Hi! Our research group wants its own humanoid upper body: a torso with two arms, five-fingered hands and a camera where the head would be. We'll use it for experiments on gestures and on passing small things to people. We'd build ten a year, for ourselves and for labs that repeat our work, so students must be able to swap worn parts with hand tools.

It should read as an adult. Put the shoulder joints 1.2 to 1.5 m above the floor, keep it under 600 mm wide at the shoulders, and give it at least 600 mm from shoulder to fingertip. It stands by itself within a 1.2 m circle, and one person carries it, so 6.5 kg at most with everything on board. Each arm lifts 0.5 kg at full stretch, lying on the palm or hanging from the hand. That load is lifted and set down, not held. Both arms may do this at once, and it mustn't tip over. An empty arm goes from hanging to level in 2 seconds. Arms rise to 120° forwards and 100° sideways, the elbows bend 100°, and the upper arm, forearm and wrist turn too. We log the angles, so the shoulder joints must settle within 3°. The fingers only close on light things, but if one is blocked the others must carry on.

The camera should nod at least 25° up and down, and we want a distance reading of what's in front. Commands come over Wi-Fi from our own computer. It lives indoors in a dry lab, on one 230 V socket, 450 W at most. There must be a stop button within the operator's reach that takes power off every drive, and releasing it must not start anything moving.

## Design

## What half a kilogram costs at each joint

I set the upper arm at 305 mm, elbow to wrist at 198 mm and the middle of the palm 72 mm further on. The payload weighs 4.9 N.

| Joint | Torque needed, N m | Drive, rated / peak |
|---|---|---|
| Swing, lift | 4.9 N × 0.575 m = 2.8, plus about 1.3 for the arm = 4.1 | 1 / 5 |
| Twist (elbow bent), elbow | 4.9 N × 0.270 m = 1.3, plus about 0.2 = 1.5 | 1 / 2; 1.17 / 3.5 |
| Roll (wrist bent 60°) | 4.9 N × 0.065 m, plus the hand = about 0.35 | 0.14 / 0.42 |
| Wrist | 4.9 N × 0.072 m, plus the hand = 0.38 | 0.14 / 0.42 |

Every loaded joint works above its rated torque and below its peak, the wrist for sure only at a full 5 V. That suits a load that is lifted and set down. It would not suit one that is held.

## Standing up with both arms out

The feet of a three-legged stand lie 499 mm from the pole, so the forward tipping line is 250 mm from it. Two loaded arms overturn with 8.2 N m. The weight of robot and payloads resists with 6.3 kg × 9.81 × 0.25 m = 15 N m. Two legs point forward, one back. The 6.8 N m left yield to a 5 N nudge at a raised hand, 1.35 m up. A sandbag on the stand must prevent that, its weight to be worked out; only 0.75 kg of the 6.5 is left.

## Choices that shape the layout

| Question | Taken | Rejected |
|---|---|---|
| Base | Folding light stand, about 1 kg | A 0.5 m disc of 12 mm plywood gives the same 250 mm, but weighs about 1.4 kg against 0.7 for legs and hub |
| Swing and lift drive | 37 mm gear motor, 5 N m peak | A 3.5 N m hobby servo stalls below 4.1 N m |
| Twist support | Two ball bearings, 30 × 37 × 4 | The motor's own bush: 3.3 N m would bend its 6 mm shaft with about 170 MPa and make it a second wearing part beside the swing |
| Finger drive | One micro servo behind the wrist, pulling lines | Five in each palm take about 0.03 of the wrist's spare 0.04 N m, and eight more servos at 1.2 A raise the 5 V peak from 14.9 to 24.5 A, where the supply gives 20 |

## Getting 4 N m off a 6 mm shaft

A printed D bore fails here: the flat pushes only about 1.1 mm off the axis, so 4.1 N m is 3.7 kN on the loaded half of the flat, about 17 mm², or over 200 MPa. All six gear motors therefore each drive through a steel clamp hub, 22 mm across and 17 long. Its slit lies along the shaft's flat, and an M4 screw presses the jaws onto it with about 7 kN. Friction alone then carries nearly 6 N m (2 × 7 kN × 0.15 × 2.75 mm). Two dowels and four M3 screws pass the torque into the printed link.

The swing motor lies along the shoulder bar and carries the yoke. The lift motor lies front to back in the shoulder block, held by its hub in front and by a greased 56 mm ring bearing behind. The twist motor hangs below, its cap's neck in the two ball bearings, whose centres are 10 mm apart. They take 3.3 N m / 10 mm = 330 N each.

The swing has no second bearing. With the loaded arm held out sideways, about 5.0 N m bends its shaft. At the flat the section modulus is 19 mm³, which gives about 260 MPa. This is the robot's weakest place, left so to keep the shoulder short. A break would drop the arm, so two ball bearings must carry the yoke, as at the twist; 30 mm a side is free for them.

## Elbow, forearm and wrist

A standard servo sits in a box on the upper-arm pipe. One cheek of the fork is screwed to its disc horn and the other turns on a steel sleeve. A window bares the servo's aluminium case to the air.

Three micro servos share one wrist frame. It turns on two flanged bearings, 17 × 23 × 4, so the roll servo's shaft carries hardly any bending. A clip on the journal takes the hand's weight. The palm and its cheek form a fork round the wrist servo, with supports about 32 mm apart: 0.38 N m puts about 12 N on each.

## Five fingers from one servo

Half a turn of the spool, with the line at 10 mm radius, draws 31 mm. Each line contains an elastic link, so a blocked finger stretches its own link while the others close. At an estimated 2.4 to 3.6 N a line, all five ask 0.12 to 0.18 N m. An elastic cord along the back opens each finger. The lines cross close to the wrist's axis, so bending the wrist hardly moves the fingers.

## Reading the shoulder angles

A 16 mm potentiometer beside each gear motor reads the joint through module 1 gears. Its track turns 300°. The ratios 27:18, 44:24 and 21:21 use 270°, 226° and 180° of it. The twist has most play: 0.2 mm at 10.5 mm radius is 1.1°. With a dead band of about 0.6°, I expect 1.7° with the arm hanging. The loops are proportional, so the weight of a raised arm and its load adds to that, and so does the potentiometers' linearity error. Both must be worked out before release; if the sum passes 3°, the controller, which reads the wipers, must trim its commands, and the calibration needs more points.

## Making ten a year

No mould pays at this volume. Filament printing suits the shaped pieces, with bearing seats turned or bored and torque-carrying holes drilled in jigs afterwards.

| Pieces | Material | Process and what it asks |
|---|---|---|
| Tee, sleeves, yokes, blocks, housings, wrist frames | PETG | Printed; main bores upright where possible |
| Twist cap, forearm socket | PETG | Printed solid, journals turned |
| Gears, spools, phalanges | PETG | Printed flat in fine layers; finger pivots drilled |
| Chest plates | PETG | Printed on their fronts, bosses upward |
| Shoulder bar, arm pipes | PVC pipe, 20 × 2.3 | Sawn, cross-drilled |
| Shaft hubs, 60 a year | 42CrMo4 | Turned, drilled, reamed, broached, slit |
| Five circuit boards | FR4 | Two layers |

Bought: stand, computer power supply, gear motors, servos, potentiometers, bearings, webcam, ultrasonic ranger, stop box, pins and screws.

## Power, stop and wiring

The 12 V rail peaks at 4.8 A and the 5 V rail at 14.9 A, together about 130 W. The supply stands behind the pole, about 0.7 m up. Current limits of 1 A at the shoulder motors and 0.4 A at the twist protect the gears. The stop button opens the supply's enable wire. After release, the drivers stay off and the servos get no pulses until the operator arms the controller again. But the servos' 5 V returns at once, and hobby servos can twitch on power-up, so a switch must hold it back until arming too.

Wiring runs outside the arms, tied to the pipes. The lift wires make one loose turn over their motor, which pays out as the shoulder moves.

## Order of assembly and service

1. Open the stand; fit supply, tee, chest plates, bar, ranger and camera.
2. Build each drive on the bench with its potentiometer at mid-travel.
3. Work outward: swing, yoke, block, twist, upper-arm pipe, elbow, forearm pipe, then the wrist with its hand already on.
4. Thread the lines, plug in the harness, calibrate at the angle marks.

A key reaches the twist hub's screw through a window in the cap's neck. The lift hub's screw is tightened before its gear goes on.

## Against the brief

| Target | Verdict |
|---|---|
| Shoulders 1.2–1.5 m high | Met: 1,354 mm |
| Under 600 mm wide | Met: 501 mm over the ring bearings, about 540 over the wiring, before the swing's bearings go in |
| Reach 600 mm | Met: 711 mm |
| 1.2 m circle | Met: 1,020 mm over the feet; the stop box lies outside it, beside the operator |
| 6.5 kg | Budget 5.3 kg, piece-by-piece estimate 5.75, without sandbag, swing bearings, relay, servo switch, resistors and dampers; to be weighed |
| 0.5 kg an arm at full stretch | Missed until bearings carry the yoke, since a broken swing shaft would drop the arm. Torque suffices on paper except at the wrist with the hand side-on, where the tenth to spare at 5 V shrinks with the voltage lost on the way (the elbow gets 4.7 V); that, the swing shaft and a sample gearbox at 5 N m are to be tested |
| No tipping | Met at rest: 15 against 8.2 N m; missed against a nudge |
| Level in 2 s | 1.5 s at no-load speed; to be tested |
| 120° forwards, 100° sideways, elbow 100° | Met: 135°, 120°, 120° |
| Upper arm, forearm and wrist turn | Met: ±90°, ±90°, ±60° |
| Settling within 3° | About 1.7° expected with the arm hanging, plus the potentiometers' linearity error, and more when it is raised or loaded, so 3° isn't shown in any pose; to be worked out and tested |
| Blocked finger | To be tested |
| Camera 25° each way, distance reading | Met: 30°; ranger on the bar |
| Wi-Fi; 230 V, 450 W | Power met: about 130 W on the rails; Wi-Fi module on the controller board, to be tested |
| Stop and no restart | Stop provided, to be tested; no restart isn't shown until the servos' 5 V is switched. A slowed fall after the stop is missed |
| Hand-tool repair | Drives are screwed and clamped; to be tested |

Trade-offs:
- The swing motor is a wearing part until the yoke has its bearings.
- Even an empty arm held level needs 1.3 N m against 1 rated, so that is a passing pose. How long a gesture must hold it is to be asked of the group, and the motor's heating worked out for that time.
- The payload can take 90% of the wrist servo's stall torque; held there, its resettable fuse trips and the load can drop. So the operator's command marks a loaded arm, and 5 s after its lift begins the controller starts to lower it and straighten the wrist. Lowering from 135° takes 2.3 s at 60° a second, so the fuse has to last 8 s. A load lying on the palm would slide off a hanging arm, so with one the elbow must bend as the upper arm sinks, to keep the palm level. Shoulder and elbow still carry 1.5 N m in that pose, above their ratings, so someone must take the load off at once.
- Fingertips press with only one or two tenths of a newton. What weight that grips isn't shown: it must be worked out and compared with the things the group wants to pass.
- There are no brakes: after a stop, a loaded arm can sink onto someone. A relay must short the gear motors when the 12 V goes, to slow them, and must do so through resistors: the drivers' current limits don't act then, and a bare short at full speed could overload the gears. Each elbow, whose servo can't be shorted from outside, needs a rotary damper.

The model that follows has neither the swing's bearings nor the relay, its resistors and the dampers yet, nor the sandbag on the stand, nor the switch for the servos' 5 V. Next:
1. Find room for the swing's bearings, past the potentiometer's gears and with a way for the key to the hub's screw.
2. Ask what nudge at the hand the robot must withstand, settle the ballast from that, and ask whether it may travel apart from the 6.5 kg.
3. Size the resistors from the motors' windings and choose the elbows' dampers. Fit them with the relay and the servos' switch, cut the power under load and time the fall.
4. Work out the wrist servo's voltage under load, and fit thicker leads or a stronger servo if it can't give 0.38 N m there. Time the wrist's fuse against the 8 s, and try the lowering with a load lying on the palm.

All four hold up release, and so does the shoulders' settling error.

design.py (build123d, millimetres) builds the pieces and their assembly, and ends with product, the parts list, where each made piece names the folder of its shop programs. Its other words: bodies: what moves as one, the first standing still; joins: how the copies of a body hold; joints: a tree, each at 0 in the pose drawn; couples: gears, screws, belts and cables; cables: drawn only; order: each copy with the way it comes from, and how far; show: about six seconds of the product at work; yearly: how many are made in a year; spec: the ratings, loads, sizes and flows of such a product; drives: what moves each axis; tools: tool points with their payload. Part 1 of 4:

FILE: design.py
"""Open-source humanoid upper body: two six-axis arms with tendon hands, on a light stand."""

from collections import defaultdict
from math import acos, atan2, cos, degrees, pi, radians, sin, tan

from build123d import *


# ---------------------------------------------------------------- skeleton
BAR_Z = 1330  # shoulder bar above the floor
SHOULDER_X, SHOULDER_Z = 219, 24  # where swing, lift and twist meet, from the middle of the bar
UPPER_ARM = 305  # shoulder to elbow
ROLL_DROP = 131  # elbow to the ears of the roll servo
WRIST_DROP = 67  # from there to the wrist
SIDES = {"right": -1, "left": 1}
PALM_DOWN = 90  # roll at which a level forearm turns its palm down; at 0 the thumb is up, at -90 the palm
# The controller reads the six potentiometers, keeps these ranges, and keeps the hands off the pole and each other.
RANGES = {"swing": (-45, 135), "lift": (-3, 120), "twist": (-90, 90), "elbow": (0, 120), "roll": (-90, 90), "wrist": (-60, 60), "grip": (0, 180)}  # from the hanging arm
POSE = {"right": {"swing": 0, "lift": 2, "twist": 17, "elbow": 62, "roll": 24, "wrist": -21, "grip": 20},
        "left": {"swing": 17, "lift": -3, "twist": 38, "elbow": 9, "roll": 46, "wrist": 4, "grip": 65}}
CAMERA_RANGE = (-30, 30)
PAYLOAD = 0.5  # kg, lying on the upturned palm or hanging from it; the fingers close only on light things

# ---------------------------------------------------------------- fits and fasteners
PLAY = 0.3  # on the diameter, where a print takes a bought part
RUN = 0.5  # on the diameter, where two prints turn in each other
TIGHT = 0.05  # on the diameter, where a print is pressed on a shaft
SEAT_TIGHT = 0.03  # on the diameter, where a bearing or dowel is pressed
LEAD = 0.5  # lead-in chamfer
M3_CLEAR, M4_CLEAR, M2_CLEAR = 3.4, 4.5, 2.4
HEAD_ROOM = 6.4  # counterbore of an M3 pan head
INSERT_D, INSERT_L = 4, 5  # heat-set M3 insert
M4_INSERT_D, M4_INSERT_L = 5, 6
PILOT, SMALL_PILOT = 2.4, 1.85  # for 2.9 and 2.2 tapping screws
M3_CLOSE, M4_CLOSE = 3.1, 4.1  # jig-drilled, where a bolt carries torque
CLAMP_PLAY, CLAMP_GRIP = 0.1, 6  # the play that a slit clamp takes up; its screw's head from the slit
PIPE_D, PIPE_WALL = 20, 2.3  # PN25 water pipe
SOCKET_D, SOCKET_FLAT = 26, 12.5  # arm sockets, and their spot faces from the axis
BOLT_END = 9  # cross bolt from the end of its pipe

# ---------------------------------------------------------------- 37 mm gear motors
GEARBOX_D, OFFSET = 37, 7
LONG_GEARBOX, SHORT_GEARBOX = 29, 26.5  # the shoulders' heavy-duty gearbox and the twist's standard one
LONG_BUSH, SHORT_BUSH = 12, 6  # their shafts behind the gearbox's face
LONG_CAN, SHORT_CAN = (36, 50), (34.5, 30.8)  # diameter and length of a 545 and a 520 motor
SHAFT_D, SHAFT_L, SHAFT_FLAT, FLAT_FROM = 6, 21, 2.5, 9  # the D shaft as sold
MOTOR_BOSS_D, MOTOR_BOSS_H = 12, 6
MOTOR_RING, MOTOR_THREAD = 31, 5
MOTOR_TAPS = [(MOTOR_RING / 2 * cos(radians(a)), MOTOR_RING / 2 * sin(radians(a)) - OFFSET) for a in (30, 150, 330, 210, 90, 270)]
MOTOR_HOLES = MOTOR_TAPS[:4]
TERMINAL_X, TERMINAL_L = 11, 6
MOTOR_BORE = GEARBOX_D + 0.4
MOTOR_PLATE = 3  # under the motor's screws

# ---------------------------------------------------------------- 16 mm potentiometer, its gears and the shaft hub
POT_D, POT_DEPTH, POT_BUSH, POT_BUSH_L, POT_L, POT_PANEL = 16.5, 8.5, 7, 7, 15, 2
POT_TAB, POT_LUG, POT_REACH, POT_LUG_Z, POT_TURN = 7.8, 5, 17.5, -3.55, 300
POT_SLOT = (1, 7)  # width and depth, in its knurled end
MODULE, BACKLASH = 1, 0.2
TEETH, SWING_TEETH, LIFT_TEETH = 21, (27, 18), (44, 24)  # twist, swing and lift take 180, 270 and 226 of their potentiometers' 300 degrees
POT_CENTRES, SWING_CENTRES, LIFT_CENTRES = (MODULE * sum(pair) / 2 for pair in ((TEETH, TEETH), SWING_TEETH, LIFT_TEETH))
SWING_GEAR_W, SENSOR_GEAR_W, LIFT_GEAR_W = 4, 3.5, 5
SENSOR_GEAR_Z, SENSOR_SHANK = 7.6, (10, 3)  # above the back of the potentiometer's panel; the shank that lifts the swing's teeth over the clamp screw
HUB_D, HUB_L, HUB_RING, HUB_CHAMFER, HUB_PLAY = 22, 17, 15, 0.5, 0.04
HUB_SLIT, HUB_HINGE = 1.5, 3  # the slit lies along the shaft's flat, so that the jaws close on it
HUB_SCREW, HUB_SEAT, HUB_HEAD_ROOM = (6.2, 5), 3.2, 7.5  # M4 clamp screw: from the axis and from the hub's foot; its head from the slit's middle; its counterbore
HUB_TAP, HUB_DRILL, HUB_REAM, DRILL_POINT = 6, 7, 6.5, 0.3  # depths of the blind holes in its face; a 118 degree point, in diameters
HUB_Z, HUB_GRIP = 10.5, 7  # swing and twist hub above the gearbox's face; their links under the screws' heads
HUB_TIGHT, HUB_RIB, SKIRT_D = 0.08, 1.2, 28  # a gear on a hub: interference, the depth of its rib in the slit, the lift gear's skirt
SET_SCREW_D, SET_SCREW_L = 4, 8
DOWEL_D, DOWEL_L = 3, 10  # ISO 2338, half in the hub and half in the link
HUB_DOWELS = [(0, -HUB_RING / 2), (0, HUB_RING / 2)]
HUB_HOLES = [(HUB_RING / 2 * cos(radians(a)), HUB_RING / 2 * sin(radians(a))) for a in (45, 135, 225, 315)]
TICK_W, TICK_DEPTH = 0.9, 0.6  # angle marks

# ---------------------------------------------------------------- swing drive; heights from the gearbox's face
SWING_X = 153  # gearbox face from the pole
SLEEVE_D, SLEEVE_L, EAR_D, EAR_L = 46, 71, 9, 14
SLEEVE_Z = SHOULDER_Z + OFFSET
SWING_EARS = (-35, 17.5)  # above and below the shaft
BAR_HALF, BAR_SOCKET, BAR_SOCKET_D = 108, (82, 112), 27
BAR_BOLTS = (BAR_HALF - BOLT_END, 88)  # they pin the bar and draw the slit socket shut
SWING_POT_Z, SWING_GEAR_Z = 9, 19.5
POT_CAP_R = 10.8

# ---------------------------------------------------------------- yoke, shoulder block and twist mount; from the shoulder's centre
YOKE_R, YOKE_Y, CHEEK = 27, 34, 5
WEB_X = (-36, -28)
YOKE_BOSS_D, YOKE_BOSS_H = 34, 6.5  # the swing gear lies against it
REAR_Y, RING_D, JOURNAL_R = 28.5, 63, 28
REAR_SCREWS = [(-32, -19), (-32, 19)]
BLOCK_R, BLOCK_DROP, BLOCK_WALL, BLOCK_BACK, JOURNAL_L = 26.5, 48, 8.4, 31, 6.4
LIFT_Y = -3  # gearbox face
LIFT_POT_Z, LIFT_GEAR_Z, LIFT_HUB_Z, LIFT_COVER_H, LIFT_COVER_T = 6.4, 13.5, 9, 13.6, 3
LIFT_COVER_SCREWS = [(-21, -21.5), (21, -21.5)]
POT_ENTRY = -19  # back of the opening through which the lift potentiometer goes in from below
MOUNT_W, MOUNT_Y, MOUNT_H, MOUNT_GRIP = 62, (-30, 28), 19, 8
MOUNT_SCREWS = [(x, y) for x in (-22.5, 22.5) for y in (-7.5, 21)]

# ---------------------------------------------------------------- twist drive; heights from the gearbox's face
TWIST_DROP = 85  # gearbox face below the shoulder
OVAL_W, OVAL_Y = 48, (-30.5, 34.5)
TWIST_SKIRT, CAP_H, CAP_T, CAP_SEAT = 7, 10, 2.8, 5
TWIST_POT_Z, TWIST_GEAR_Z = -1.4, 6.2
MOUNT_TOP = TWIST_DROP - BLOCK_DROP
NECK_D, NECK_BORE = 32, 25
NECK_WINDOW, KEY_ROOM = (210, 295), 4  # angles and height of the window at the back for the clamp screw's key
TWIST_BEARING, TWIST_BEARING_Z = (30, 37, 4), (MOUNT_TOP - MOUNT_H, 28)  # two of size 6706 between the cap's neck and the slab
CAP_SCREWS = [(-18.5, 10), (18.5, 10)]
OVAL_END, CAN_SLEEVE_D, CAN_SLEEVE_END, TWIST_SEAT, TWIST_END = -43, 42, -62, -66, -84
TWIST_WINDOW_Z = -30

# ---------------------------------------------------------------- hobby servos: case length, width, over the ears, above and below the ears, axis from the case's end
STANDARD = {"l": 40.4, "w": 20, "ears": 54.5, "up": 10, "down": 26.7, "axis": 10.1, "boss": (13, 1.6), "gear": 10, "spline": 5.9, "hole": 3.6,
            "holes": [(x, y) for x in (14.65, -34.85) for y in (-5, 5)], "grommet": (3, 4.4, 6)}
MICRO = {"l": 22.8, "w": 12.2, "ears": 32.3, "up": 6.8, "down": 15.9, "axis": 6.1, "boss": (11.6, 4), "gear": 5.6, "spline": 4.8, "hole": 2.3,
         "holes": [(8.6, 0), (-19.2, 0)]}
EAR_T, SERVO_PLAY, SERVO_LEAD_Z = 2.5, 0.5, 4
DISC_D, DISC_T, DISC_TOP = 20, 2.5, 16.5  # disc horn of the standard servo
DISC_HOLES = [(7, 0), (0, 7), (-7, 0), (0, -7)]
HORN_L, HORN_W, HORN_HUB, HORN_T, HORN_TOP, HORN_POCKET, HORN_GRIP = 12.5, 4.4, 7, 1.5, 15, 2, 2  # short two-armed horn of the micro servo
DISC_CHEEK, HORN_HEAD_ROOM = 3.6, 4.8

# ---------------------------------------------------------------- elbow; in the servo's coordinates, the forearm toward +x
ELBOW_X, ELBOW_W, ELBOW_BACK, ELBOW_PIPE_Z, ELBOW_SOCKET = (-41, 18.2), 25, -32, -14, 15.6
FORK_R, FORK_BASE, FORK_SEAT, FORK_END, FORK_GAP = 11, (21.4, 28), 23.4, 39, 0.3
PIVOT_D, PIVOT_L, PIVOT_INSERT = 6, 4, 4
LEAD_NOTCH, LEAD_TUNNEL = 5, (4, 10)  # the servo's grommet slides down the notch; its 8 x 2.7 plug passes the tunnel
ELBOW_VENT = ((-26, 6), (-22, -6))  # bares the servo's aluminium case at the back
UPPER_PIPE_L = UPPER_ARM + ELBOW_X[0] - TWIST_DROP + TWIST_SEAT

# ---------------------------------------------------------------- wrist; heights from the roll servo's ears
ROLL_SEAT, ROLL_SOCKET = 34, (31, 51)
COLLAR_D, COLLAR_Z, COLLAR_REACH = 29, (19.5, 29.5), 25
ROLL_BEARING, ROLL_FLANGE = (17, 23, 4), (24.5, 0.8)  # two of size F6703, their flanges on the two faces of the collar
JOURNAL_Z, JOURNAL_PLAY = (COLLAR_Z[0] - ROLL_FLANGE[1], COLLAR_Z[1] + ROLL_FLANGE[1]), 0.03  # from the socket's clip to its shoulder
CLIP_GROOVE, CLIP_D, CLIP_T, CLIP_BARB = 15, 22, 3, 0.6
FRAME_BACK, FRAME_T, FRAME_X, SHELF_T, POST_DEPTH = -15.5, 4, 6, 8, 8
WRIST_Y = -1  # ears of the wrist servo
SERVO_PITCH = MICRO["holes"][0][0] - MICRO["holes"][1][0]
CRADLE_D, CRADLE_FLOOR, PLATE_END = 25, (15.1, 17.6), 1.5  # round the wrist servo, inside the sweep of the palm's post; the side plate past the wrist's axis
SPOOL_D, SPOOL_H, SPOOL_GROOVE, SPOOL_BAND = 22, 6, 1.5, 1.8
BAND_D, FLUTE_D, FLUTES = 20.5, 1.6, 20  # the serrated band under the spool and the palm's disc
DISC_WINDOW, DISC_WINDOW_Y = (6, 2), 6.2  # in the spool and the palm's disc
FOREARM_PIPE_L = ROLL_DROP - ROLL_SEAT - FORK_SEAT

# ---------------------------------------------------------------- hand; x toward the fingertips, y toward the thumb, z out of the palm
BONE, TONGUE, SLOT, JOINT_GAP = 6, 2.3, 2.8, 0.3
PIN_D, PIN_SEAT, PIN_HOLE, KNURL_D, KNURL_L = 2, 2.02, 2.3, 2.1, 1.6
LONG, SHORT, TIP = 40, 33, 28
KNUCKLE_W, KNUCKLE_L, WRIST_DISC, STEM_W = 9, 9, 23, 9
EYE_T, EYE_W, EYE_Z, EYE_HOLE, EYE_FROM = 2, 4, 4.6, 1.6, 9
# The knuckles are staggered, so that a drill and a punch reach each pin along its axis. The thumb closes against the side of the index finger.
DIGITS = {"thumb": ((45, 49, 2), (32, 0, 30), (SHORT, SHORT)),  # knuckle; spread, pitch and roll; phalanges
          "middle": ((101, 15, 0), (5, 0, 0), (LONG, LONG)),
          "index": ((94, 32, 0), (14, 0, 0), (LONG, SHORT)),
          "ring": ((97, -3, 0), (-1, 0, 0), (LONG, LONG)),
          "little": ((91, -21, 0), (-6, 0, 0), (LONG, SHORT))}
FINGERS = ("little", "ring", "middle", "index")
PIN_SIDES = {"thumb": 1, "middle": 1, "index": 1, "ring": -1, "little": -1}  # along y, the side from which a knuckle is drilled and pinned
PALM_WEBS = [(82, 18), (84, 4), (79, -9)]  # between the fingers
THUMB_ROOT, PALM_FLARE, PALM_CENTRE = 19, 62, 72
PALM_HUB, PALM_EYE, GUIDE_HOLE = 2.5, 70, 3  # its hub above the palm's face; the fingers' eyelet from the wrist; the thumb's guide, which passes its elastic link
PALM_Y = WRIST_Y - HORN_TOP + HORN_POCKET - PALM_HUB - BONE / 2  # its middle plane on the wrist frame
POST_X, POST_W, POST_SEAT, POST_FOOT = (13, 20), 8, 1.5, 2  # the post from the palm to the wrist cheek; its depth in the cheek; the chamfer at its foot
WRIST_CHEEK_T, WRIST_CHEEK_Z, STUB_PLAY = 3.5, CRADLE_FLOOR[1] + JOINT_GAP - PALM_Y, 0.2
LINE_Z, FAN_APEX, FAN = -1, -1.3, (95, 225)  # the slot in the palm's disc that takes the lines over the wrist's axis: height, apex, angles
CORD_W, CORD_DEPTH, CORD_END = 1, 0.7, 5  # groove of the elastic cord that opens a finger
CURL = 0.4  # degrees at each finger joint for one of the spool; the three joints really share their line's stroke as the object lets them
CURL_TAKES = 0.15  # mm of line for each degree of the spool; its elastic link takes the rest

# ---------------------------------------------------------------- head; from the middle of the bar
CAMERA_Z, CAMERA_SERVO_X, STAND_W, STAND_L, STAND_Z = 51, -41, 26, 26, (-22, 58)
CAMERA_L, CAMERA_H, CAMERA_DEPTH, CAMERA_R, CAMERA_GAP = 87, 34, 28, 5, 7
LENS_AT, LENS_D, HOLDER_L, HOLDER_WALL = 45, 16, 29, 3
CAMERA_SCREW = (0, -CAMERA_DEPTH / 2 - SET_SCREW_L, (CAMERA_GAP + HOLDER_L) / 2)  # presses the webcam against the holder's front wall
SLIT, CLAMP_Z = 1.5, 16
RANGER_X, RANGER_TILT, RANGER_PAD, RANGER_DROP = 38.5, 22, 16, -1
RANGER_L, RANGER_W, CAN_D, CAN_H, CAN_PITCH = 45, 20, 16, 12, 26  # HC-SR04
RANGER_HOLES = [(-20.3, 7.8), (20.3, -7.8)]  # two of its four holes, opened to pass the screws
RISER = (22, 15, 22)

# ---------------------------------------------------------------- tee and chest; from the middle of the bar
TEE_D, TEE_L, TEE_BODY, TEE_SOCKET_D, TEE_SOCKET_Z = 25, 30, (31, 22), 29, (-86, -44)
TEE_KNOBS, TEE_BOSS = (-26, -72), 19
TEE_PIN_X, TEE_PIN_BOSS, NUT_POCKET = 8, 17.6, 3  # two screws pin the bar through both its walls
TEE_PAD_H, TEE_PAD_END = 14, -40  # the pad round their inserts, and where its slope meets the tee's middle
SPIGOT_D, SPIGOT_Z = 16, (-96, -50)  # 5/8 inch light-stand spigot
PLATE_Y, PLATE_T, BOSS_H, BOSS_D, BOARD_T = 9.5, 3, 6.6, 7, 1.6
PLATE_EDGE, PLATE_TOP, PLATE_BOTTOM = 13, -41, -198
PLATE_RIM = [(51, -43), (82, -48), (107, -57), (119, -76), (117, -100), (108, -133), (92, -164), (72, -183), (46, -194)]
SLOT_W = 10
PLATE_SLOTS = [((33, -80), (33, -168)), ((51, -80), (51, -168)), ((86, -76), (86, -102)), ((94, -127), (73, -161))]
TAB_Z, TAB_TOP = -151, -143
WING_SCREWS, WING_T, WING_H = [(18, -48), (38, -48)], 8, 12
BOARDS = {"op-amp": ((41, -94), (48, 70)), "driver": ((88, -89), (40, 52)), "controller": ((41, -159), (48, 52))}  # middle and size
BOARD_INSET, BOARD_HOLE, BOARD_R = 4, 3.2, 2
XH, PH, VH = 2.5, 2, 3.96  # pitches of the keyed JST sockets
SOCKETS = {"op-amp": {"link": (0, 30.5, 0, 13, PH), "drive": (20, 15, 90, 8, PH), "power": (17, -7, 90, 2, VH), "elbow": (16.7, -21.5, 0, 3, VH),  # middle, angle, poles, pitch
                      **{axis: (-19.5, 19 - 13 * k, 90, 3, XH) for k, axis in enumerate(("swing", "lift", "twist"))},
                      **{axis: (4.6 - 11 * k, -21.5, 0, 3, XH) for k, axis in enumerate(("roll", "wrist", "grip"))}},
           "driver": {"drive": (0, 21.5, 0, 8, PH), "power": (-5, -19.5, 0, 2, VH), **{axis: (15, 12 - 10 * k, 90, 2, XH) for k, axis in enumerate(("swing", "lift", "twist"))}},
           "controller": {"left": (-19.5, -1, 90, 13, PH), "right": (19.5, -1, 90, 13, PH), "power": (-10, 20, 0, 2, VH), "camera": (-12.6, 8.5, 90, 3, XH),
                          "ranger": (13.2, 9.5, 90, 4, PH), "program": (6, 22, 0, 5, PH)}}

# ---------------------------------------------------------------- stand and supply; from the middle of the bar
POLE = ((19, -96, -340), (22, -340, -535), (25, -535, -1130))  # diameter, top, bottom
POLE_RIVET = (3, -104)  # diameter and height of the rivet under the spigot
LOCKS = ((28, -300, -358), (30, -494, -552))
STAND_HUB_Z, STAND_HUB_D, LEG_PIVOT, LEG_D, LEG_SPREAD, LEG_ANGLES = (-865, -800), 33, (32, -852), 16, 45, (90, 210, 330)
BRACE_Z, FOOT_D = -1115, 22
SUPPLY, SUPPLY_Y, SUPPLY_TOP = (150, 86, 140), 19, -556  # ATX
SUPPLY_HOLES = [(-69, 16), (-69, 80), (69, 80), (45, 6)]  # ATX, 6-32 UNC
SUPPLY_OUTLET, SUPPLY_INLET, SUPPLY_FAN = (-52, 22), (-42, 46), (18, 45)
BRACKET_T, TONGUE_W, TONGUE_L, TONGUE_Y, TAPE_T, TAPE_H = 3, 28, 33, 17, 0.4, 27
CLIP_TAB_X, CLIP_TAB = 62, (23, 3, 14)
STOP_AT, STOP_BOX, STOP_HEAD, STOP_ENTRY = (-300, -760), (68, 53), (40, 19, 39), (48, 13.5)  # at the operator's place, outside the arms' sweep; head across, thick and above the lid
TIE_W, TIE_T, HEAVY_TIE = 2.5, 1, (4.8, 1.3)

# ---------------------------------------------------------------- harness
STRAND, BUNDLE_D, THIN_BUNDLE_D = 2, 9.4, 5.8  # pitch of the wires in a bundle
MOTOR_WIRE, SENSOR_WIRE, SERVO_CORE, SUPPLY_WIRE, POWER_WIRE, TENDON = 1.6, 1.3, 1.15, 1.9, 2.3, 0.35
ELASTIC = 1  # latex cord of 1.5 mm, as thin as it lies at twice its free length
LINK_D, LINK_L, LINK_GAP = 1.5, 11, 3  # a link of the same cord in each line, 10 long when free; from the next eyelet when the hand is open
CAN_TIE, HOUSING_TIE = (20, -60), (25.4, -54)  # they take the pull off the motors' terminals: inside height over the can's axis, and place along it
SERVICE_LOOP = (13, 25, 20)  # a turn of slack in the lift's wires, over its motor's can: radius, straight and fall
WRIST_TIE_Z, WRIST_TIE_Y = -12, (-10.4, 21.2)  # its height under the roll servo's ears, and the side plate's edges there
INLINE_PLUG, DRIVE_PLUG, CONTACT = (10, 5, 26), (22, 9, 20), 1
FEED_PLUG, FEED_Z, FUSE_HOLDER, FUSE_Z = (23, 9, 34), -121, (18, 11, 30), -508  # behind the pole

BASE = (Align.CENTER, Align.CENTER, Align.MIN)
X, Y, Z = Vector(1, 0, 0), Vector(0, 1, 0), Vector(0, 0, 1)


# ================================================================ features
def slab(xs, ys, zs, mode=Mode.ADD):
    """A block between two x, two y and two z."""
    with Locations([tuple(sum(v) / 2 for v in (xs, ys, zs))]):
        Box(*(abs(b - a) for a, b in (xs, ys, zs)), mode=mode)


def both(width):
    return -width / 2, width / 2


def boss(d, at, along, length, mode=Mode.ADD):
    with Locations(Plane(at, z_dir=along)):
        Cylinder(d / 2, length, align=BASE, mode=mode)


def bore(d, at, along, depth, lead=0):
    """A hole from its mouth, with a lead-in."""
    boss(d, at, along, depth, Mode.SUBTRACT)
    if lead:
        with Locations(Plane(at, z_dir=along)):
            Cone(d / 2 + lead, d / 2, lead, align=BASE, mode=Mode.SUBTRACT)


def insert_hole(at, along):
    bore(INSERT_D, at, along, INSERT_L + 1)


def cross_bolt(at, along, d=M3_CLOSE, flat=SOCKET_FLAT):
    """A close bolt hole through a pipe socket, spot-faced on both sides."""
    for way in (along, -along):
        bore(d, at, way, flat + 1)
        bore(3.4 * d, Vector(at) + way * flat, way, 5)


def ticks(z, r, length, angles):
    """Angle marks round the z axis."""
    with Locations([Rot(0, 0, a) * Pos(r + length / 2, 0, z) for a in angles]):
        Box(length, TICK_W, 2 * TICK_DEPTH, mode=Mode.SUBTRACT)


def pot_seat(y, z, depth, way=1):
    """Room for a potentiometer under a panel whose back is at z: its lugs that way along x, its tab that way along y."""
    bore(POT_D + 0.8, (0, y, z), -Z, depth)
    slab((0, way * (POT_REACH - 4.5)), (y - 7.3, y + 7.3), (z - depth, z - 1), Mode.SUBTRACT)
    slab((0, way * (POT_REACH + 0.8)), (y - 6.5, y + 6.5), (z - depth, z - 1), Mode.SUBTRACT)
    bore(POT_BUSH + PLAY, (0, y, z), Z, POT_PANEL)
    bore(3, (0, y + way * POT_TAB, z), Z, POT_PANEL)


def servo_pocket(servo, depth):
    """The window for a servo's case below its ears."""
    slab((servo["axis"] - servo["l"] - SERVO_PLAY / 2, servo["axis"] + SERVO_PLAY / 2), both(servo["w"] + SERVO_PLAY), (-depth, 0), Mode.SUBTRACT)


def horn_outline(play=0):
    with BuildSketch() as horn:
        SlotOverall(HORN_L + play, HORN_W + play)
        Circle((HORN_HUB + play) / 2)
    return horn.sketch


def horn_seat(face, depth):
    """The pocket that keys a piece on a micro servo's horn, and its screw's hole; the piece lies above face."""
    extrude(face * horn_outline(PLAY), HORN_POCKET, mode=Mode.SUBTRACT)
    bore(M2_CLEAR, face.origin, face.z_dir, depth)
    bore(HORN_HEAD_ROOM, face.origin + face.z_dir * (HORN_POCKET + HORN_GRIP), face.z_dir, depth)


def d_outline(play=0):
    """The section of the motors' D shaft, its flat toward +y."""
    with BuildSketch() as section:
        Circle((SHAFT_D + play) / 2)
        with Locations((0, SHAFT_FLAT + play / 2 + SHAFT_D / 2)):
            Rectangle(SHAFT_D, SHAFT_D, mode=Mode.SUBTRACT)
    return section.sketch


def polar(r, angle):
    return r * cos(radians(angle)), r * sin(radians(angle))


def hub_holes(face, depth):
    """Where a link takes a hub: two pressed dowels clock it, and four screws in close holes share the torque with them."""
    for spots, d, lead in ((HUB_HOLES, M3_CLOSE, 0), (HUB_DOWELS, DOWEL_D - SEAT_TIGHT, 0.3)):
        for spot in spots:
            bore(d, face.from_local_coords(spot), face.z_dir, depth, lead)


def land(bearing):
    """The diameters at which the faces of a bearing's inner and outer ring end."""
    d, outside, _ = bearing
    return d + (outside - d) / 3, outside - (outside - d) / 3


def gear_outline(teeth):
    """Involute teeth of 20 degrees, one of them on +x."""
    pitch = MODULE * teeth / 2
    base, root, tip = pitch * cos(radians(20)), pitch - 1.25 * MODULE, pitch + MODULE
    involute = lambda r: tan(acos(min(base / r, 1))) - acos(min(base / r, 1))
    half = lambda r: (pi * MODULE - BACKLASH) / (4 * pitch) + involute(pitch) - involute(r)
    spot = lambda r, a: polar(r, degrees(a))
    with BuildSketch() as gear:
        with BuildLine():
            for k in range(teeth):
                a = 2 * pi * k / teeth
                rise, fall = ([spot(r, a + way * half(r)) for r in (root, max(base, root), pitch, tip)] for way in (-1, 1))
                for flank in (rise, fall):
                    ThreePointArc(*flank[1:])
                    if base > root:
                        Line(*flank[:2])
                Line(rise[3], fall[3])
                Line(fall[0], spot(root, a + 2 * pi / teeth - half(root)))
        make_face()
    return gear.sketch


# ================================================================ shoulder
def make_shaft_hub():
    """A clamp hub. Its screw draws the jaws onto the shaft's flat with 7 kN, or 200 MPa: that takes up the play, and friction alone carries 5.7 N m, more than the motor's peak."""
    x, z = HUB_SCREW
    with BuildPart() as hub:
        Cylinder(HUB_D / 2, HUB_L, align=BASE)
        chamfer(hub.edges().filter_by(GeomType.CIRCLE), HUB_CHAMFER)
        extrude(d_outline(HUB_PLAY), HUB_L, mode=Mode.SUBTRACT)
        for spots, d, depth, drill in ((HUB_HOLES, 3, HUB_TAP, 2.5), (HUB_DOWELS, DOWEL_D - SEAT_TIGHT, HUB_REAM, DOWEL_D - 0.2)):  # M3, and reamed
            for spot in spots:
                bore(d, (*spot, HUB_L), -Z, depth)
                bore(drill, (*spot, HUB_L), -Z, HUB_DRILL)
                with Locations(Plane((*spot, HUB_L - HUB_DRILL), z_dir=-Z)):
                    Cone(drill / 2, 0, DRILL_POINT * drill, align=BASE, mode=Mode.SUBTRACT)
        bore(HUB_HEAD_ROOM, (x, HUB_SEAT, z), Y, HUB_D / 2)
        slab((x, HUB_D), (HUB_SEAT, HUB_D), [z + v for v in both(HUB_HEAD_ROOM)], Mode.SUBTRACT)  # open to the side, so that it leaves no thin edge
        bore(M4_CLEAR, (x, 0, z), Y, HUB_SEAT)
        bore(4, (x, 0, z), -Y, HUB_D / 2)  # M4
        slab((HUB_HINGE - HUB_D / 2, HUB_D / 2), both(HUB_SLIT), (0, HUB_L), Mode.SUBTRACT)
    return hub.part


def make_shaft_gear():
    """On the twist motor's shaft, between its boss and the hub, and tight on the flat. It only turns the potentiometer."""
    width = HUB_Z - TWIST_GEAR_Z
    with BuildPart() as gear:
        extrude(gear_outline(TEETH), width)
        bore(SHAFT_D - TIGHT, (0, 0, 0), Z, width, 0.3)
        slab(both(SHAFT_D), (SHAFT_FLAT - TIGHT / 2, SHAFT_D), (FLAT_FROM - TWIST_GEAR_Z, width))
    return gear.part


def hub_gear(teeth, width, skirt=0):
    """Pressed on a hub, whose jaws pinch its rib in their slit. It only turns the potentiometer, which so reads the link itself."""
    with BuildPart() as gear:
        extrude(gear_outline(teeth), width)
        if skirt:  # it shuts the gear in between block and cover; a notch passes the head of the clamp screw
            boss(SKIRT_D, (0, 0, 0), -Z, skirt)
            slab([HUB_SCREW[0] + x for x in both(HUB_HEAD_ROOM)], (HUB_SEAT - LEAD, HUB_SEAT + 4 + LEAD), (-skirt, width), Mode.SUBTRACT)
        bore(HUB_D - HUB_TIGHT, (0, 0, -skirt), Z, skirt + width, 0.3)
        slab((HUB_D / 2 - HUB_RIB, HUB_D / 2 + LEAD), both(HUB_SLIT), (0, width))
    return gear.part


def make_swing_gear():
    return hub_gear(SWING_TEETH[0], SWING_GEAR_W)


def make_lift_gear():
    return hub_gear(LIFT_TEETH[0], LIFT_GEAR_W, LIFT_GEAR_Z - LIFT_HUB_Z)


def sensor_gear(teeth, shank=0):
    """A tongue across its bore stands on the floor of the potentiometer's slot: it keys the gear and spreads the knurl into the bore."""
    top = shank + SENSOR_GEAR_W
    with BuildPart() as gear:
        extrude(Plane.XY.offset(shank) * gear_outline(teeth), SENSOR_GEAR_W)
        boss(SENSOR_SHANK[0], (0, 0, 0), Z, top)
        bore(SHAFT_D - TIGHT, (0, 0, 0), Z, top, 0.3)
        slab(both(POT_SLOT[0] + TIGHT), both(SHAFT_D + 1), (POT_L - POT_SLOT[1] - SENSOR_GEAR_Z, top))
    return gear.part


def make_sensor_gear():
    return sensor_gear(TEETH)


def make_swing_sensor_gear():
    return sensor_gear(SWING_TEETH[1], SENSOR_SHANK[1])


def make_lift_sensor_gear():
    return sensor_gear(LIFT_TEETH[1])


def make_motor_sleeve():
    """From the middle of the bar, x outward."""
    start, end = BAR_SOCKET
    with BuildPart() as sleeve:
        boss(SLEEVE_D, (SWING_X, 0, SLEEVE_Z), -X, SLEEVE_L)
        for ear in SWING_EARS:
            boss(EAR_D, (SWING_X, 0, SHOULDER_Z - ear), -X, EAR_L)
            slab((SWING_X - EAR_L, SWING_X), both(EAR_D), (SHOULDER_Z - ear, SLEEVE_Z))
        boss(BAR_SOCKET_D, (start, 0, 0), X, end - start)
        slab(BAR_SOCKET, both(PIPE_D), (0, SLEEVE_Z))
        bore(MOTOR_BORE, (SWING_X, 0, SLEEVE_Z), -X, SWING_X, LEAD)
        bore(PIPE_D + CLAMP_PLAY, (start, 0, 0), X, BAR_HALF - start, LEAD)
        bore(PIPE_D + PLAY, (start, 0, 0), -X, start)
        slab(BAR_SOCKET, both(SLIT), (-BAR_SOCKET_D, 0), Mode.SUBTRACT)
        for x in BAR_BOLTS:
            cross_bolt((x, 0, 0), Y, M4_CLOSE)
        for ear in SWING_EARS:
            insert_hole((SWING_X, 0, SHOULDER_Z - ear), -X)
    return sleeve.part


def make_swing_cover():
    """On the gearbox's face, -y upward. It carries the motor, the potentiometer and the angle marks. The gearbox's bush is the swing's only bearing."""
    top, bottom = SWING_EARS
    with BuildPart() as cover:
        with BuildSketch():
            with Locations((0, -OFFSET)):
                Circle(SLEEVE_D / 2)
            with Locations((0, (top + bottom) / 2)):
                SlotCenterToCenter(bottom - top, EAR_D, rotation=90)
        extrude(amount=MOTOR_PLATE)
        with BuildSketch():
            with Locations((0, -SWING_CENTRES)):
                Circle(POT_CAP_R)
            with Locations((0, (top - SWING_CENTRES) / 2)):
                SlotCenterToCenter(-top - SWING_CENTRES, EAR_D, rotation=90)
        extrude(amount=SWING_POT_Z + POT_PANEL)
        pot_seat(-SWING_CENTRES, SWING_POT_Z, SWING_POT_Z, -1)
        slab((-6.5, -SLEEVE_D), (-SWING_CENTRES - POT_CAP_R, -SWING_CENTRES + 7.3), (0, SWING_POT_Z - 1), Mode.SUBTRACT)  # way out for the wires
        bore(MOTOR_BOSS_D + PLAY, (0, 0, 0), Z, MOTOR_PLATE, LEAD)
        for x, y in [*MOTOR_HOLES[:3], (0, top), (0, bottom)]:
            bore(M3_CLEAR, (x, y, 0), Z, 2 * SWING_POT_Z)
        ticks(MOTOR_PLATE, 8, 4, (45, 90, 135))
    return cover.part


# the faces on which the yoke takes the swing hub and the lift hub, and the slab the twist hub
SWING_FACE = Plane((SWING_X + HUB_Z + HUB_L - SHOULDER_X, 0, 0), x_dir=Z, z_dir=X)
LIFT_FACE = Plane((0, CHEEK - YOKE_Y, 0), x_dir=X, z_dir=-Y)
TWIST_FACE = Plane.XY.offset(HUB_Z + HUB_L - MOUNT_TOP)


def make_yoke():
    """From the shoulder's centre, x outward."""
    inner, outer = WEB_X
    hub_face = SWING_FACE.origin.X
    with BuildPart() as yoke:
        slab(WEB_X, (-YOKE_Y, REAR_Y), both(2 * YOKE_R))
        chamfer(yoke.edges().filter_by(Axis.Y).group_by(Axis.X)[-1], 3)  # room for the block
        with BuildSketch(Plane.XZ.offset(YOKE_Y - CHEEK)):
            Circle(YOKE_R)
            Rectangle(-inner, 2 * YOKE_R, align=(Align.MAX, Align.CENTER))
        extrude(amount=CHEEK)
        chamfer(yoke.edges().filter_by(Axis.Z).group_by(Axis.X)[0].sort_by(Axis.Y)[0], 1.5)
        mouth = inner - YOKE_BOSS_H
        boss(YOKE_BOSS_D, (mouth, 0, 0), X, YOKE_BOSS_H)
        bore(HUB_D + PLAY, (mouth, 0, 0), X, hub_face - mouth, LEAD)
        bore(SHAFT_D + 1, (0, 0, 0), -Y, YOKE_Y)
        hub_holes(LIFT_FACE, CHEEK)
        hub_holes(SWING_FACE, outer - hub_face)
        for a, b in HUB_HOLES:
            bore(HEAD_ROOM, (hub_face + HUB_GRIP, a, b), X, -hub_face)
        for x, z in REAR_SCREWS:
            insert_hole((x, REAR_Y, z), -Y)
    return yoke.part


def make_rear_cheek():
    """The yoke's greased ring bearing behind the block"""
    with BuildPart() as cheek:
        with BuildSketch():
            Circle(RING_D / 2)
            Rectangle(-WEB_X[0], 2 * YOKE_R, align=(Align.MAX, Align.CENTER))
        extrude(amount=YOKE_Y - REAR_Y)
        bore(2 * JOURNAL_R + RUN, (0, 0, 0), Z, YOKE_Y, LEAD)
        for x, y in REAR_SCREWS:
            bore(M3_CLEAR, (x, y, 0), Z, YOKE_Y)
    return cheek.part


def block_outline():
    with BuildSketch() as outline:
        Rectangle(2 * BLOCK_R, BLOCK_DROP, align=(Align.CENTER, Align.MAX))
        Circle(BLOCK_R)
    return outline.sketch


def make_shoulder_block():
    """On the lift motor's face, z toward the front, y upward."""
    back = BLOCK_BACK + JOURNAL_L
    with BuildPart() as block:
        extrude(Plane.XY.offset(-BLOCK_BACK) * block_outline(), BLOCK_BACK + BLOCK_WALL)
        with BuildSketch(Plane.XZ):  # the journal, a closed ring round the motor
            Polygon((0, -BLOCK_BACK), (0, -back), (JOURNAL_R - LEAD, -back), (JOURNAL_R, LEAD - back), (JOURNAL_R, BLOCK_R - JOURNAL_R - BLOCK_BACK), (BLOCK_R, -BLOCK_BACK), align=None)
        revolve(axis=Axis.Z)
        bore(MOTOR_BORE, (0, -OFFSET, -back), Z, back, LEAD)
        slab(both(16), (-LIFT_CENTRES, 0), (POT_ENTRY, 0), Mode.SUBTRACT)
        pot_seat(-LIFT_CENTRES, LIFT_POT_Z, LIFT_POT_Z - POT_ENTRY)
        slab(both(POT_D + 0.8), (-BLOCK_DROP, -LIFT_CENTRES), (POT_ENTRY, LIFT_POT_Z), Mode.SUBTRACT)
        slab((0, POT_REACH + 0.8), (-BLOCK_DROP, -LIFT_CENTRES), (POT_ENTRY, -6), Mode.SUBTRACT)
        slab((6, POT_REACH - 1), (-BLOCK_DROP, -LIFT_CENTRES), (-back, POT_ENTRY), Mode.SUBTRACT)  # way out for its wires
        bore(MOTOR_BOSS_D + PLAY, (0, 0, 0), Z, BLOCK_WALL, LEAD)
        for x, y in MOTOR_HOLES:
            bore(M3_CLEAR, (x, y, 0), Z, BLOCK_WALL)
            bore(HEAD_ROOM, (x, y, MOTOR_PLATE), Z, BLOCK_WALL)
        for x, y in LIFT_COVER_SCREWS:
            bore(M3_CLEAR, (x, y, BLOCK_WALL), -Z, back)
            bore(HEAD_ROOM, (x, y, -MOTOR_PLATE), -Z, back)
        for x, y in MOUNT_SCREWS:
            insert_hole((x, -BLOCK_DROP, LIFT_Y - y), Y)
    return block.part


def make_lift_cover():
    """It hides the lift gears; the potentiometer's slotted end reads against its marks."""
    with BuildPart() as cover:
        extrude(block_outline(), LIFT_COVER_H)
        with BuildSketch():
            Circle(MODULE * (LIFT_TEETH[0] / 2 + 1) + 0.5)
            with Locations((0, -LIFT_CENTRES)):
                Circle(MODULE * (LIFT_TEETH[1] / 2 + 1) + 0.5)
                Rectangle(12, LIFT_CENTRES, align=(Align.CENTER, Align.MAX))  # the slab closes this gap
        extrude(amount=LIFT_COVER_H - LIFT_COVER_T, mode=Mode.SUBTRACT)
        bore(HUB_D + 1, (0, 0, 0), Z, LIFT_COVER_H)
        bore(SHAFT_D + 1, (0, -LIFT_CENTRES, 0), Z, LIFT_COVER_H)
        for x, y in LIFT_COVER_SCREWS:
            insert_hole((x, y, 0), Z)
        with Locations((0, -LIFT_CENTRES, 0)):
            ticks(LIFT_COVER_H, 5, 2.5, (180, 270, 0))
    return cover.part


def make_twist_mount():
    """The slab under the block, its top on z = 0. Its bearings take the arm's bending off the twist motor's shaft."""
    _, outside, width = TWIST_BEARING
    hub_top, shoulder = TWIST_FACE.origin.Z, TWIST_BEARING_Z[1] + width - MOUNT_TOP
    with BuildPart() as mount:
        slab(both(MOUNT_W), MOUNT_Y, (-MOUNT_H, 0))
        fillet(mount.edges().filter_by(Axis.Y).group_by(Axis.Z)[0], 6)
        chamfer(mount.edges().filter_by(Axis.Y).group_by(Axis.Z)[-1], 3.5)
        bore(outside - SEAT_TIGHT, (0, 0, -MOUNT_H), Z, MOUNT_H + shoulder, 0.3)
        bore(land(TWIST_BEARING)[1] + PLAY, (0, 0, shoulder), Z, 0.6)
        boss(HUB_D, (0, 0, 0), -Z, -hub_top)
        bore(SHAFT_D + 1, (0, 0, 0), -Z, -hub_top)  # passes a drift to the shaft's end
        hub_holes(TWIST_FACE, -hub_top)
        for x, y in HUB_HOLES:
            bore(HEAD_ROOM, (x, y, hub_top + HUB_GRIP), Z, MOUNT_H)
        for x, y in MOUNT_SCREWS:
            bore(M3_CLEAR, (x, y, 0), -Z, MOUNT_H)
            bore(HEAD_ROOM, (x, y, -MOUNT_GRIP), -Z, MOUNT_H)
        for d, y in ((M4_CLEAR, 0), (7, -outside / 2 - 2)):  # opens between the bearings, to lever the lower one out
            bore(d, (0, y, (sum(TWIST_BEARING_Z) + width) / 2 - MOUNT_TOP), -Y, MOUNT_W)
    return mount.part


# ================================================================ upper arm; on the twist motor's face, y forward
def oval_outline():
    with BuildSketch() as outline:
        with Locations((0, sum(OVAL_Y) / 2)):
            SlotOverall(OVAL_Y[1] - OVAL_Y[0], OVAL_W, rotation=90)
    return outline.sketch


def make_twist_cap():
    """Centred on the gearbox's boss. Its neck stands in the slab's two bearings."""
    top, (inside, _, width), (lower, upper) = MOTOR_PLATE + CAP_H, TWIST_BEARING, TWIST_BEARING_Z
    with BuildPart() as cap:
        extrude(Plane.XY.offset(MOTOR_PLATE) * oval_outline(), CAP_H)
        chamfer(cap.edges().group_by(Axis.Z)[-1], 1)
        boss(NECK_D, (0, 0, top), Z, lower - top)
        boss(inside + SEAT_TIGHT, (0, 0, lower), Z, upper + width - lower)
        chamfer(cap.edges().group_by(Axis.Z)[-1], LEAD)
        bore(NECK_BORE, (0, 0, upper + width), -Z, upper + width - MOTOR_BOSS_H + 0.4, LEAD)
        bore(MOTOR_BOSS_D + CLAMP_PLAY, (0, 0, MOTOR_PLATE), Z, MOTOR_BOSS_H, LEAD)
        bore(MODULE * (TEETH + 2) + 0.8, (0, POT_CENTRES, MOTOR_PLATE), Z, CAP_H - CAP_T)
        for x, y in MOTOR_HOLES:
            bore(HEAD_ROOM, (x, y, MOTOR_PLATE), Z, 3)
        with BuildSketch(Plane.XY.offset(HUB_Z + HUB_SCREW[1])):  # a key reaches the clamp screw round the middle of the travel
            Polygon((0, 0), *(polar(NECK_D, angle) for angle in NECK_WINDOW), align=None)
        extrude(amount=KEY_ROOM / 2, both=True, mode=Mode.SUBTRACT)
        bore(SHAFT_D + 1, (0, POT_CENTRES, top), -Z, CAP_H)
        for x, y in CAP_SCREWS:
            bore(M3_CLEAR, (x, y, top), -Z, CAP_H)
            bore(7, (x, y, top), -Z, CAP_H - CAP_SEAT)
            slab((x, 2 * x), (y - 3.5, y + 3.5), (MOTOR_PLATE + CAP_SEAT, top), Mode.SUBTRACT)
        ticks(top, 18, 4, (180, 225, 270, 315, 0))
    return cap.part


def make_twist_plate():
    with BuildPart() as plate:
        extrude(Plane.XY.offset(-TWIST_SKIRT) * oval_outline(), TWIST_SKIRT + MOTOR_PLATE)
        chamfer(plate.edges().group_by(Axis.Z)[0], LEAD)
        bore(MOTOR_BORE, (0, -OFFSET, -TWIST_SKIRT), Z, TWIST_SKIRT, LEAD)
        slab(both(9), (0, POT_CENTRES), (-TWIST_SKIRT, TWIST_POT_Z), Mode.SUBTRACT)
        pot_seat(POT_CENTRES, TWIST_POT_Z, TWIST_SKIRT)
        bore(15, (0, POT_CENTRES, TWIST_POT_Z + POT_PANEL), Z, MOTOR_PLATE)  # for the nut
        bore(MOTOR_BOSS_D + PLAY, (0, 0, 0), Z, MOTOR_PLATE, LEAD)
        for x, y in MOTOR_HOLES + CAP_SCREWS:
            bore(M3_CLEAR, (x, y, MOTOR_PLATE), -Z, TWIST_SKIRT + MOTOR_PLATE)
    return plate.part


def make_twist_housing():
    can_end = -SHORT_GEARBOX - SHORT_CAN[1]
    with BuildPart() as housing:
        extrude(Plane.XY.offset(OVAL_END) * oval_outline(), -TWIST_SKIRT - OVAL_END)
        chamfer(housing.edges().group_by(Axis.Z)[0], 1.5)
        boss(CAN_SLEEVE_D, (0, -OFFSET, OVAL_END), -Z, OVAL_END - CAN_SLEEVE_END)
        with Locations((0, 0, TWIST_END)):
            Cone(SOCKET_D / 2, SOCKET_D / 2 + 4, OVAL_END - TWIST_END, align=BASE)
        bore(MOTOR_BORE, (0, -OFFSET, -TWIST_SKIRT), -Z, SHORT_GEARBOX + 0.5 - TWIST_SKIRT, LEAD)
        bore(SHORT_CAN[0] + 0.4, (0, -OFFSET, 0), -Z, 0.7 - can_end)
        bore(11, (0, -OFFSET, can_end), -Z, 3.2)  # motor's rear bearing
        for way in (-1, 1):  # windows at the motor's terminals
            slab((way * (TERMINAL_X - 2), way * OVAL_W), (-OFFSET - 2.5, -OFFSET + 2.5), (can_end - TERMINAL_L - 0.7, can_end + 1), Mode.SUBTRACT)
        with BuildSketch(Plane.XY.offset(-TWIST_SKIRT)):  # room for the potentiometer and its wires
            with Locations((0, POT_CENTRES)):
                SlotOverall(2 * POT_REACH - 1, 13)
                Circle(POT_D / 2 + 0.4)
            Rectangle(9, POT_CENTRES, align=(Align.CENTER, Align.MIN))
        extrude(amount=TWIST_WINDOW_Z - 5 + TWIST_SKIRT, mode=Mode.SUBTRACT)
        bore(7, (0, POT_CENTRES, TWIST_WINDOW_Z), Y, OVAL_W)
        bore(PIPE_D + CLAMP_PLAY, (0, 0, TWIST_END), Z, TWIST_SEAT - TWIST_END, LEAD)
        slab(both(SLIT), (-SOCKET_D, 0), (TWIST_END, TWIST_SEAT), Mode.SUBTRACT)  # the bolt draws it shut
        cross_bolt((0, 0, TWIST_SEAT - BOLT_END), X)
        for x, y in CAP_SCREWS:
            insert_hole((x, y, -TWIST_SKIRT), -Z)
    return housing.part


def pipe(length, holes):
    """PVC pipe along z from 0, with cross holes (place, direction, diameter)."""
    with BuildPart() as tube:
        with BuildSketch():
            Circle(PIPE_D / 2)
            Circle(PIPE_D / 2 - PIPE_WALL, mode=Mode.SUBTRACT)
        extrude(amount=length)
        for z, along, d in holes:
            bore(d, Z * z - along * PIPE_D, along, 2 * PIPE_D)
    return tube.part


PIPES = {"Shoulder bar": (2 * BAR_HALF, [(BAR_HALF + way * x, Y, M4_CLOSE) for way in (-1, 1) for x in (TEE_PIN_X, *BAR_BOLTS)]),
         "Upper arm pipe": (UPPER_PIPE_L, [(BOLT_END, Y, M3_CLOSE), (UPPER_PIPE_L - BOLT_END, X, M3_CLOSE)]),
         "Forearm pipe": (FOREARM_PIPE_L, [(BOLT_END, X, M3_CLOSE), (FOREARM_PIPE_L - BOLT_END, X, M3_CLOSE)])}


def make_shoulder_bar():
    return pipe(*PIPES["Shoulder bar"])


def make_upper_arm_pipe():
    return pipe(*PIPES["Upper arm pipe"])


def make_forearm_pipe():
    return pipe(*PIPES["Forearm pipe"])

# ================================================================ elbow and wrist
def elbow_housing(side):
    """The back of the left arm is toward -y."""
    top, floor = ELBOW_X[0], -STANDARD["down"] - PLAY
    lead_x, (vent_x, vent_z) = (STANDARD["axis"], STANDARD["axis"] + LEAD_TUNNEL[0]), ELBOW_VENT
    with BuildPart() as housing:
        slab(ELBOW_X, both(ELBOW_W), (ELBOW_BACK, 0))
        chamfer(housing.edges().filter_by(Axis.Z).group_by(Axis.X)[-1], 3.5)  # the fork swings past
        boss(SOCKET_D, (top + 3, 0, ELBOW_PIPE_Z), -X, ELBOW_SOCKET + 3)
        servo_pocket(STANDARD, -floor)
        slab(lead_x, both(LEAD_NOTCH), (floor, 0), Mode.SUBTRACT)
        slab(lead_x, both(2 * ELBOW_W), (floor, floor + LEAD_TUNNEL[1]), Mode.SUBTRACT)
        slab(vent_x, (-ELBOW_W, 0), vent_z, Mode.SUBTRACT)
        for x, y in STANDARD["holes"]:
            bore(PILOT, (x, y, 0), -Z, 8.5)
        bore(INSERT_D, (0, 0, ELBOW_BACK), Z, INSERT_L + 1)
        bore(PIPE_D + CLAMP_PLAY, (top - ELBOW_SOCKET, 0, ELBOW_PIPE_Z), X, ELBOW_SOCKET, LEAD)
        slab((top - ELBOW_SOCKET, top), both(SLIT), (ELBOW_PIPE_Z, 0), Mode.SUBTRACT)  # the bolt draws it shut
        cross_bolt((top - BOLT_END, 0, ELBOW_PIPE_Z), Y)
        if side < 0:
            mirror(about=Plane.XZ, mode=Mode.REPLACE)
    return housing.part


def make_left_elbow_housing():
    return elbow_housing(1)


def make_right_elbow_housing():
    return elbow_housing(-1)


def make_elbow_fork():
    outer, inner = ELBOW_BACK - FORK_GAP - DISC_CHEEK, DISC_TOP + DISC_CHEEK
    with BuildPart() as fork:
        with BuildSketch(Plane.XY.offset(outer)):
            Circle(FORK_R)
            Rectangle(FORK_BASE[1], 2 * FORK_R, align=(Align.MIN, Align.CENTER))
        extrude(amount=inner - outer)
        slab((-FORK_BASE[0], FORK_BASE[0]), both(4 * FORK_R), (outer + DISC_CHEEK, DISC_TOP), Mode.SUBTRACT)
        chamfer(fork.edges().filter_by(Axis.Y).group_by(Axis.X)[-1], 2)
        boss(SOCKET_D, (FORK_BASE[1] - 1, 0, ELBOW_PIPE_Z), X, FORK_END - FORK_BASE[1] + 1)
        bore(PIPE_D + PLAY, (FORK_END, 0, ELBOW_PIPE_Z), -X, FORK_END - FORK_SEAT, LEAD)
        cross_bolt((FORK_SEAT + BOLT_END, 0, ELBOW_PIPE_Z), Z)
        bore(PIVOT_D + PLAY, (0, 0, outer), Z, DISC_CHEEK, 0.3)
        for x, y in [(0, 0), *DISC_HOLES]:
            bore(M3_CLEAR, (x, y, inner), -Z, DISC_CHEEK)
    return fork.part


def make_forearm_socket():
    """From the roll servo's ears. Its journal slides into the two bearings of the wrist frame's collar, which stand between its shoulder and its clip."""
    (shoulder, top), (clip, seat) = ROLL_SOCKET, JOURNAL_Z
    end, r, groove, step = HORN_TOP - HORN_POCKET, (ROLL_BEARING[0] - JOURNAL_PLAY) / 2, CLIP_GROOVE / 2, land(ROLL_BEARING)[0] / 2
    with BuildPart() as socket:
        with BuildSketch(Plane.XZ):
            Polygon((0, end), (r - LEAD, end), (r, end + LEAD), (r, clip - CLIP_T), (groove, clip - CLIP_T), (groove, clip), (r, clip), (r, seat), (step, seat), (step, shoulder),
                    (SOCKET_D / 2 - 2, shoulder), (SOCKET_D / 2, shoulder + 2), (SOCKET_D / 2, top), (0, top), align=None)
        revolve(axis=Axis.Z)
        bore(PIPE_D + PLAY, (0, 0, top), -Z, top - ROLL_SEAT, LEAD)
        horn_seat(Plane((0, 0, end), x_dir=Y), top)
        cross_bolt((0, 0, ROLL_SEAT + BOLT_END), X)
    return socket.part


def make_roll_clip():
    """It snaps into the socket's groove, its mouth toward +x, and carries the lower bearing's inner ring: the hand hangs on it, not on the servo"""
    inside, face, mouth = CLIP_GROOVE / 2, land(ROLL_BEARING)[0] / 2, CLIP_GROOVE / 2 - CLIP_BARB
    with BuildPart() as clip:
        with BuildSketch(Plane.XZ):
            Polygon((inside, 0), (CLIP_D / 2, 0), (CLIP_D / 2, CLIP_T - LEAD), (face, CLIP_T), (inside, CLIP_T), align=None)
        revolve(axis=Axis.Z)
        with BuildSketch():  # the mouth, with its lead-in
            Polygon((0, -mouth), (3, -mouth), (CLIP_D, -mouth - 6), (CLIP_D, mouth + 6), (3, mouth), (0, mouth), align=None)
        extrude(amount=CLIP_T, mode=Mode.SUBTRACT)
    return clip.part


def make_roll_spacer():
    """Between the inner rings of the roll bearings. Its waist centres it in the collar until the journal is in"""
    length = JOURNAL_Z[1] - JOURNAL_Z[0] - 2 * ROLL_BEARING[2]
    inside, face, waist = (ROLL_BEARING[0] + PLAY) / 2, land(ROLL_BEARING)[0] / 2, ROLL_BEARING[1] / 2 - 0.5
    with BuildPart() as spacer:
        with BuildSketch(Plane.XZ):
            Polygon((inside, 0), (face, 0), (waist, waist - face), (waist, length - waist + face), (face, length), (inside, length), align=None)
        revolve(axis=Axis.Z)
    return spacer.part


def wrist_frame(side):
    """From the roll servo's ears; the plate lies on the thumb's side, -x on the left arm."""
    back, (floor, edge) = FRAME_BACK, CRADLE_FLOOR
    near, far = (-x for x, _ in MICRO["holes"])
    short, long, half = -MICRO["axis"] - SERVO_PLAY / 2, MICRO["l"] - MICRO["axis"] + SERVO_PLAY / 2, (MICRO["w"] + SERVO_PLAY) / 2
    spool, end = SERVO_PITCH - WRIST_DROP, -WRIST_DROP - PLATE_END
    posts = [((spool + long, spool + far + 3), WRIST_Y - EAR_T, spool + far), ((long - WRIST_DROP, spool + short), WRIST_Y, spool + near)]  # height, face, screw
    with BuildPart() as frame:
        boss(CRADLE_D, (0, WRIST_Y, -WRIST_DROP), Y, edge - WRIST_Y)
        slab((back, -half), (WRIST_Y, edge), (end, long - WRIST_DROP))
        slab((FRAME_X, CRADLE_D), (WRIST_Y, edge), (-2 * WRIST_DROP, 0), Mode.SUBTRACT)
        slab(both(2 * half), (WRIST_Y, floor), (short - WRIST_DROP, 0), Mode.SUBTRACT)
        slab(both(2 * half), (WRIST_Y + POST_DEPTH, floor), (-2 * WRIST_DROP, 0), Mode.SUBTRACT)  # way out for the servo's lead
        bore(SMALL_PILOT, (0, WRIST_Y, near - WRIST_DROP), Y, POST_DEPTH)
        bore(PIVOT_D, (0, edge, -WRIST_DROP), -Y, edge - floor, 0.3)  # the wrist cheek turns in it
        with BuildSketch(Plane.YZ.offset(back)):
            Polygon((near - 3, COLLAR_Z[1]), (near - 3, -SHELF_T), (WRIST_Y - 5, spool + far), (WRIST_Y - 5, end + 5), (WRIST_Y, end), (edge, end),
                    (edge, spool + far), (far + 3, -SHELF_T), (far + 3, COLLAR_Z[1]), align=None)
        extrude(amount=FRAME_T, dir=X)
        with BuildSketch(Plane.XY.offset(COLLAR_Z[0])):
            with Locations((0, (COLLAR_REACH - COLLAR_D / 2) / 2)):
                RectangleRounded(COLLAR_D, COLLAR_REACH + COLLAR_D / 2, 8)
            with Locations((0, far - 1)):  # passes the driver
                SlotOverall(18, 8, mode=Mode.SUBTRACT)
        extrude(amount=COLLAR_Z[1] - COLLAR_Z[0])
        for z, way in zip(COLLAR_Z, (Z, -Z)):
            bore(ROLL_BEARING[1] - SEAT_TIGHT, (0, 0, z), way, COLLAR_Z[1] - COLLAR_Z[0], 0.3)
        bore(ROLL_FLANGE[0] + RUN, (0, 0, COLLAR_Z[0]), -Z, COLLAR_Z[0] - HORN_TOP)  # the lower bearing slides in over the horn
        for ys, y in (((near - 3, short), near), ((long, far + 3), far)):
            slab((back, FRAME_X), ys, (-SHELF_T, 0))
            bore(SMALL_PILOT, (0, y, 0), -Z, SHELF_T)
        for zs, face, z in posts:
            slab((back, FRAME_X), (face, WRIST_Y + POST_DEPTH), zs)
            bore(SMALL_PILOT, (0, face, z), Y, 2 * POST_DEPTH)
        if side < 0:
            mirror(about=Plane.YZ, mode=Mode.REPLACE)
    return frame.part


def make_left_wrist_frame():
    return wrist_frame(1)


def make_right_wrist_frame():
    return wrist_frame(-1)


def disc_windows():
    with Locations([(0, y, 0) for y in both(2 * DISC_WINDOW_Y)]):
        Box(*DISC_WINDOW, 2 * SPOOL_H, mode=Mode.SUBTRACT)


def band_outline():
    with BuildSketch() as band:
        Circle(BAND_D / 2)
        with PolarLocations(BAND_D / 2, FLUTES, start_angle=180 / FLUTES):
            Circle(FLUTE_D / 2, mode=Mode.SUBTRACT)
    return band.sketch


def make_spool():
    r = SPOOL_D / 2
    with BuildPart() as spool:
        with BuildSketch(Plane.XZ):
            Polygon((0, 0), (r, 0), (r, SPOOL_H / 2 - SPOOL_GROOVE), (r - SPOOL_GROOVE, SPOOL_H / 2), (r, SPOOL_H / 2 + SPOOL_GROOVE), (r, SPOOL_H), (0, SPOOL_H), align=None)
        revolve(axis=Axis.Z)
        extrude(band_outline(), -SPOOL_BAND)
        bore(HORN_L + 2.5, (0, 0, 0), -Z, SPOOL_BAND)
        horn_seat(Plane.XY, SPOOL_H)
        disc_windows()  # the lines are tied in them
    return spool.part


# ================================================================ hand
def fork_end(place, width, length):
    """Two cheeks round a pin along y. The square corner on the back stops the joint when it is straight."""
    r = BONE / 2
    with BuildPart() as fork:
        slab((-length, r), both(width), both(BONE))
        fillet(fork.edges().filter_by(Axis.Y).group_by(Axis.X)[-1].sort_by(Axis.Z)[-1], r)
        slab((-r - JOINT_GAP, r), both(SLOT), both(2 * BONE), Mode.SUBTRACT)
        bore(PIN_SEAT, (0, -width / 2, 0), Y, width)
    return place * fork.part
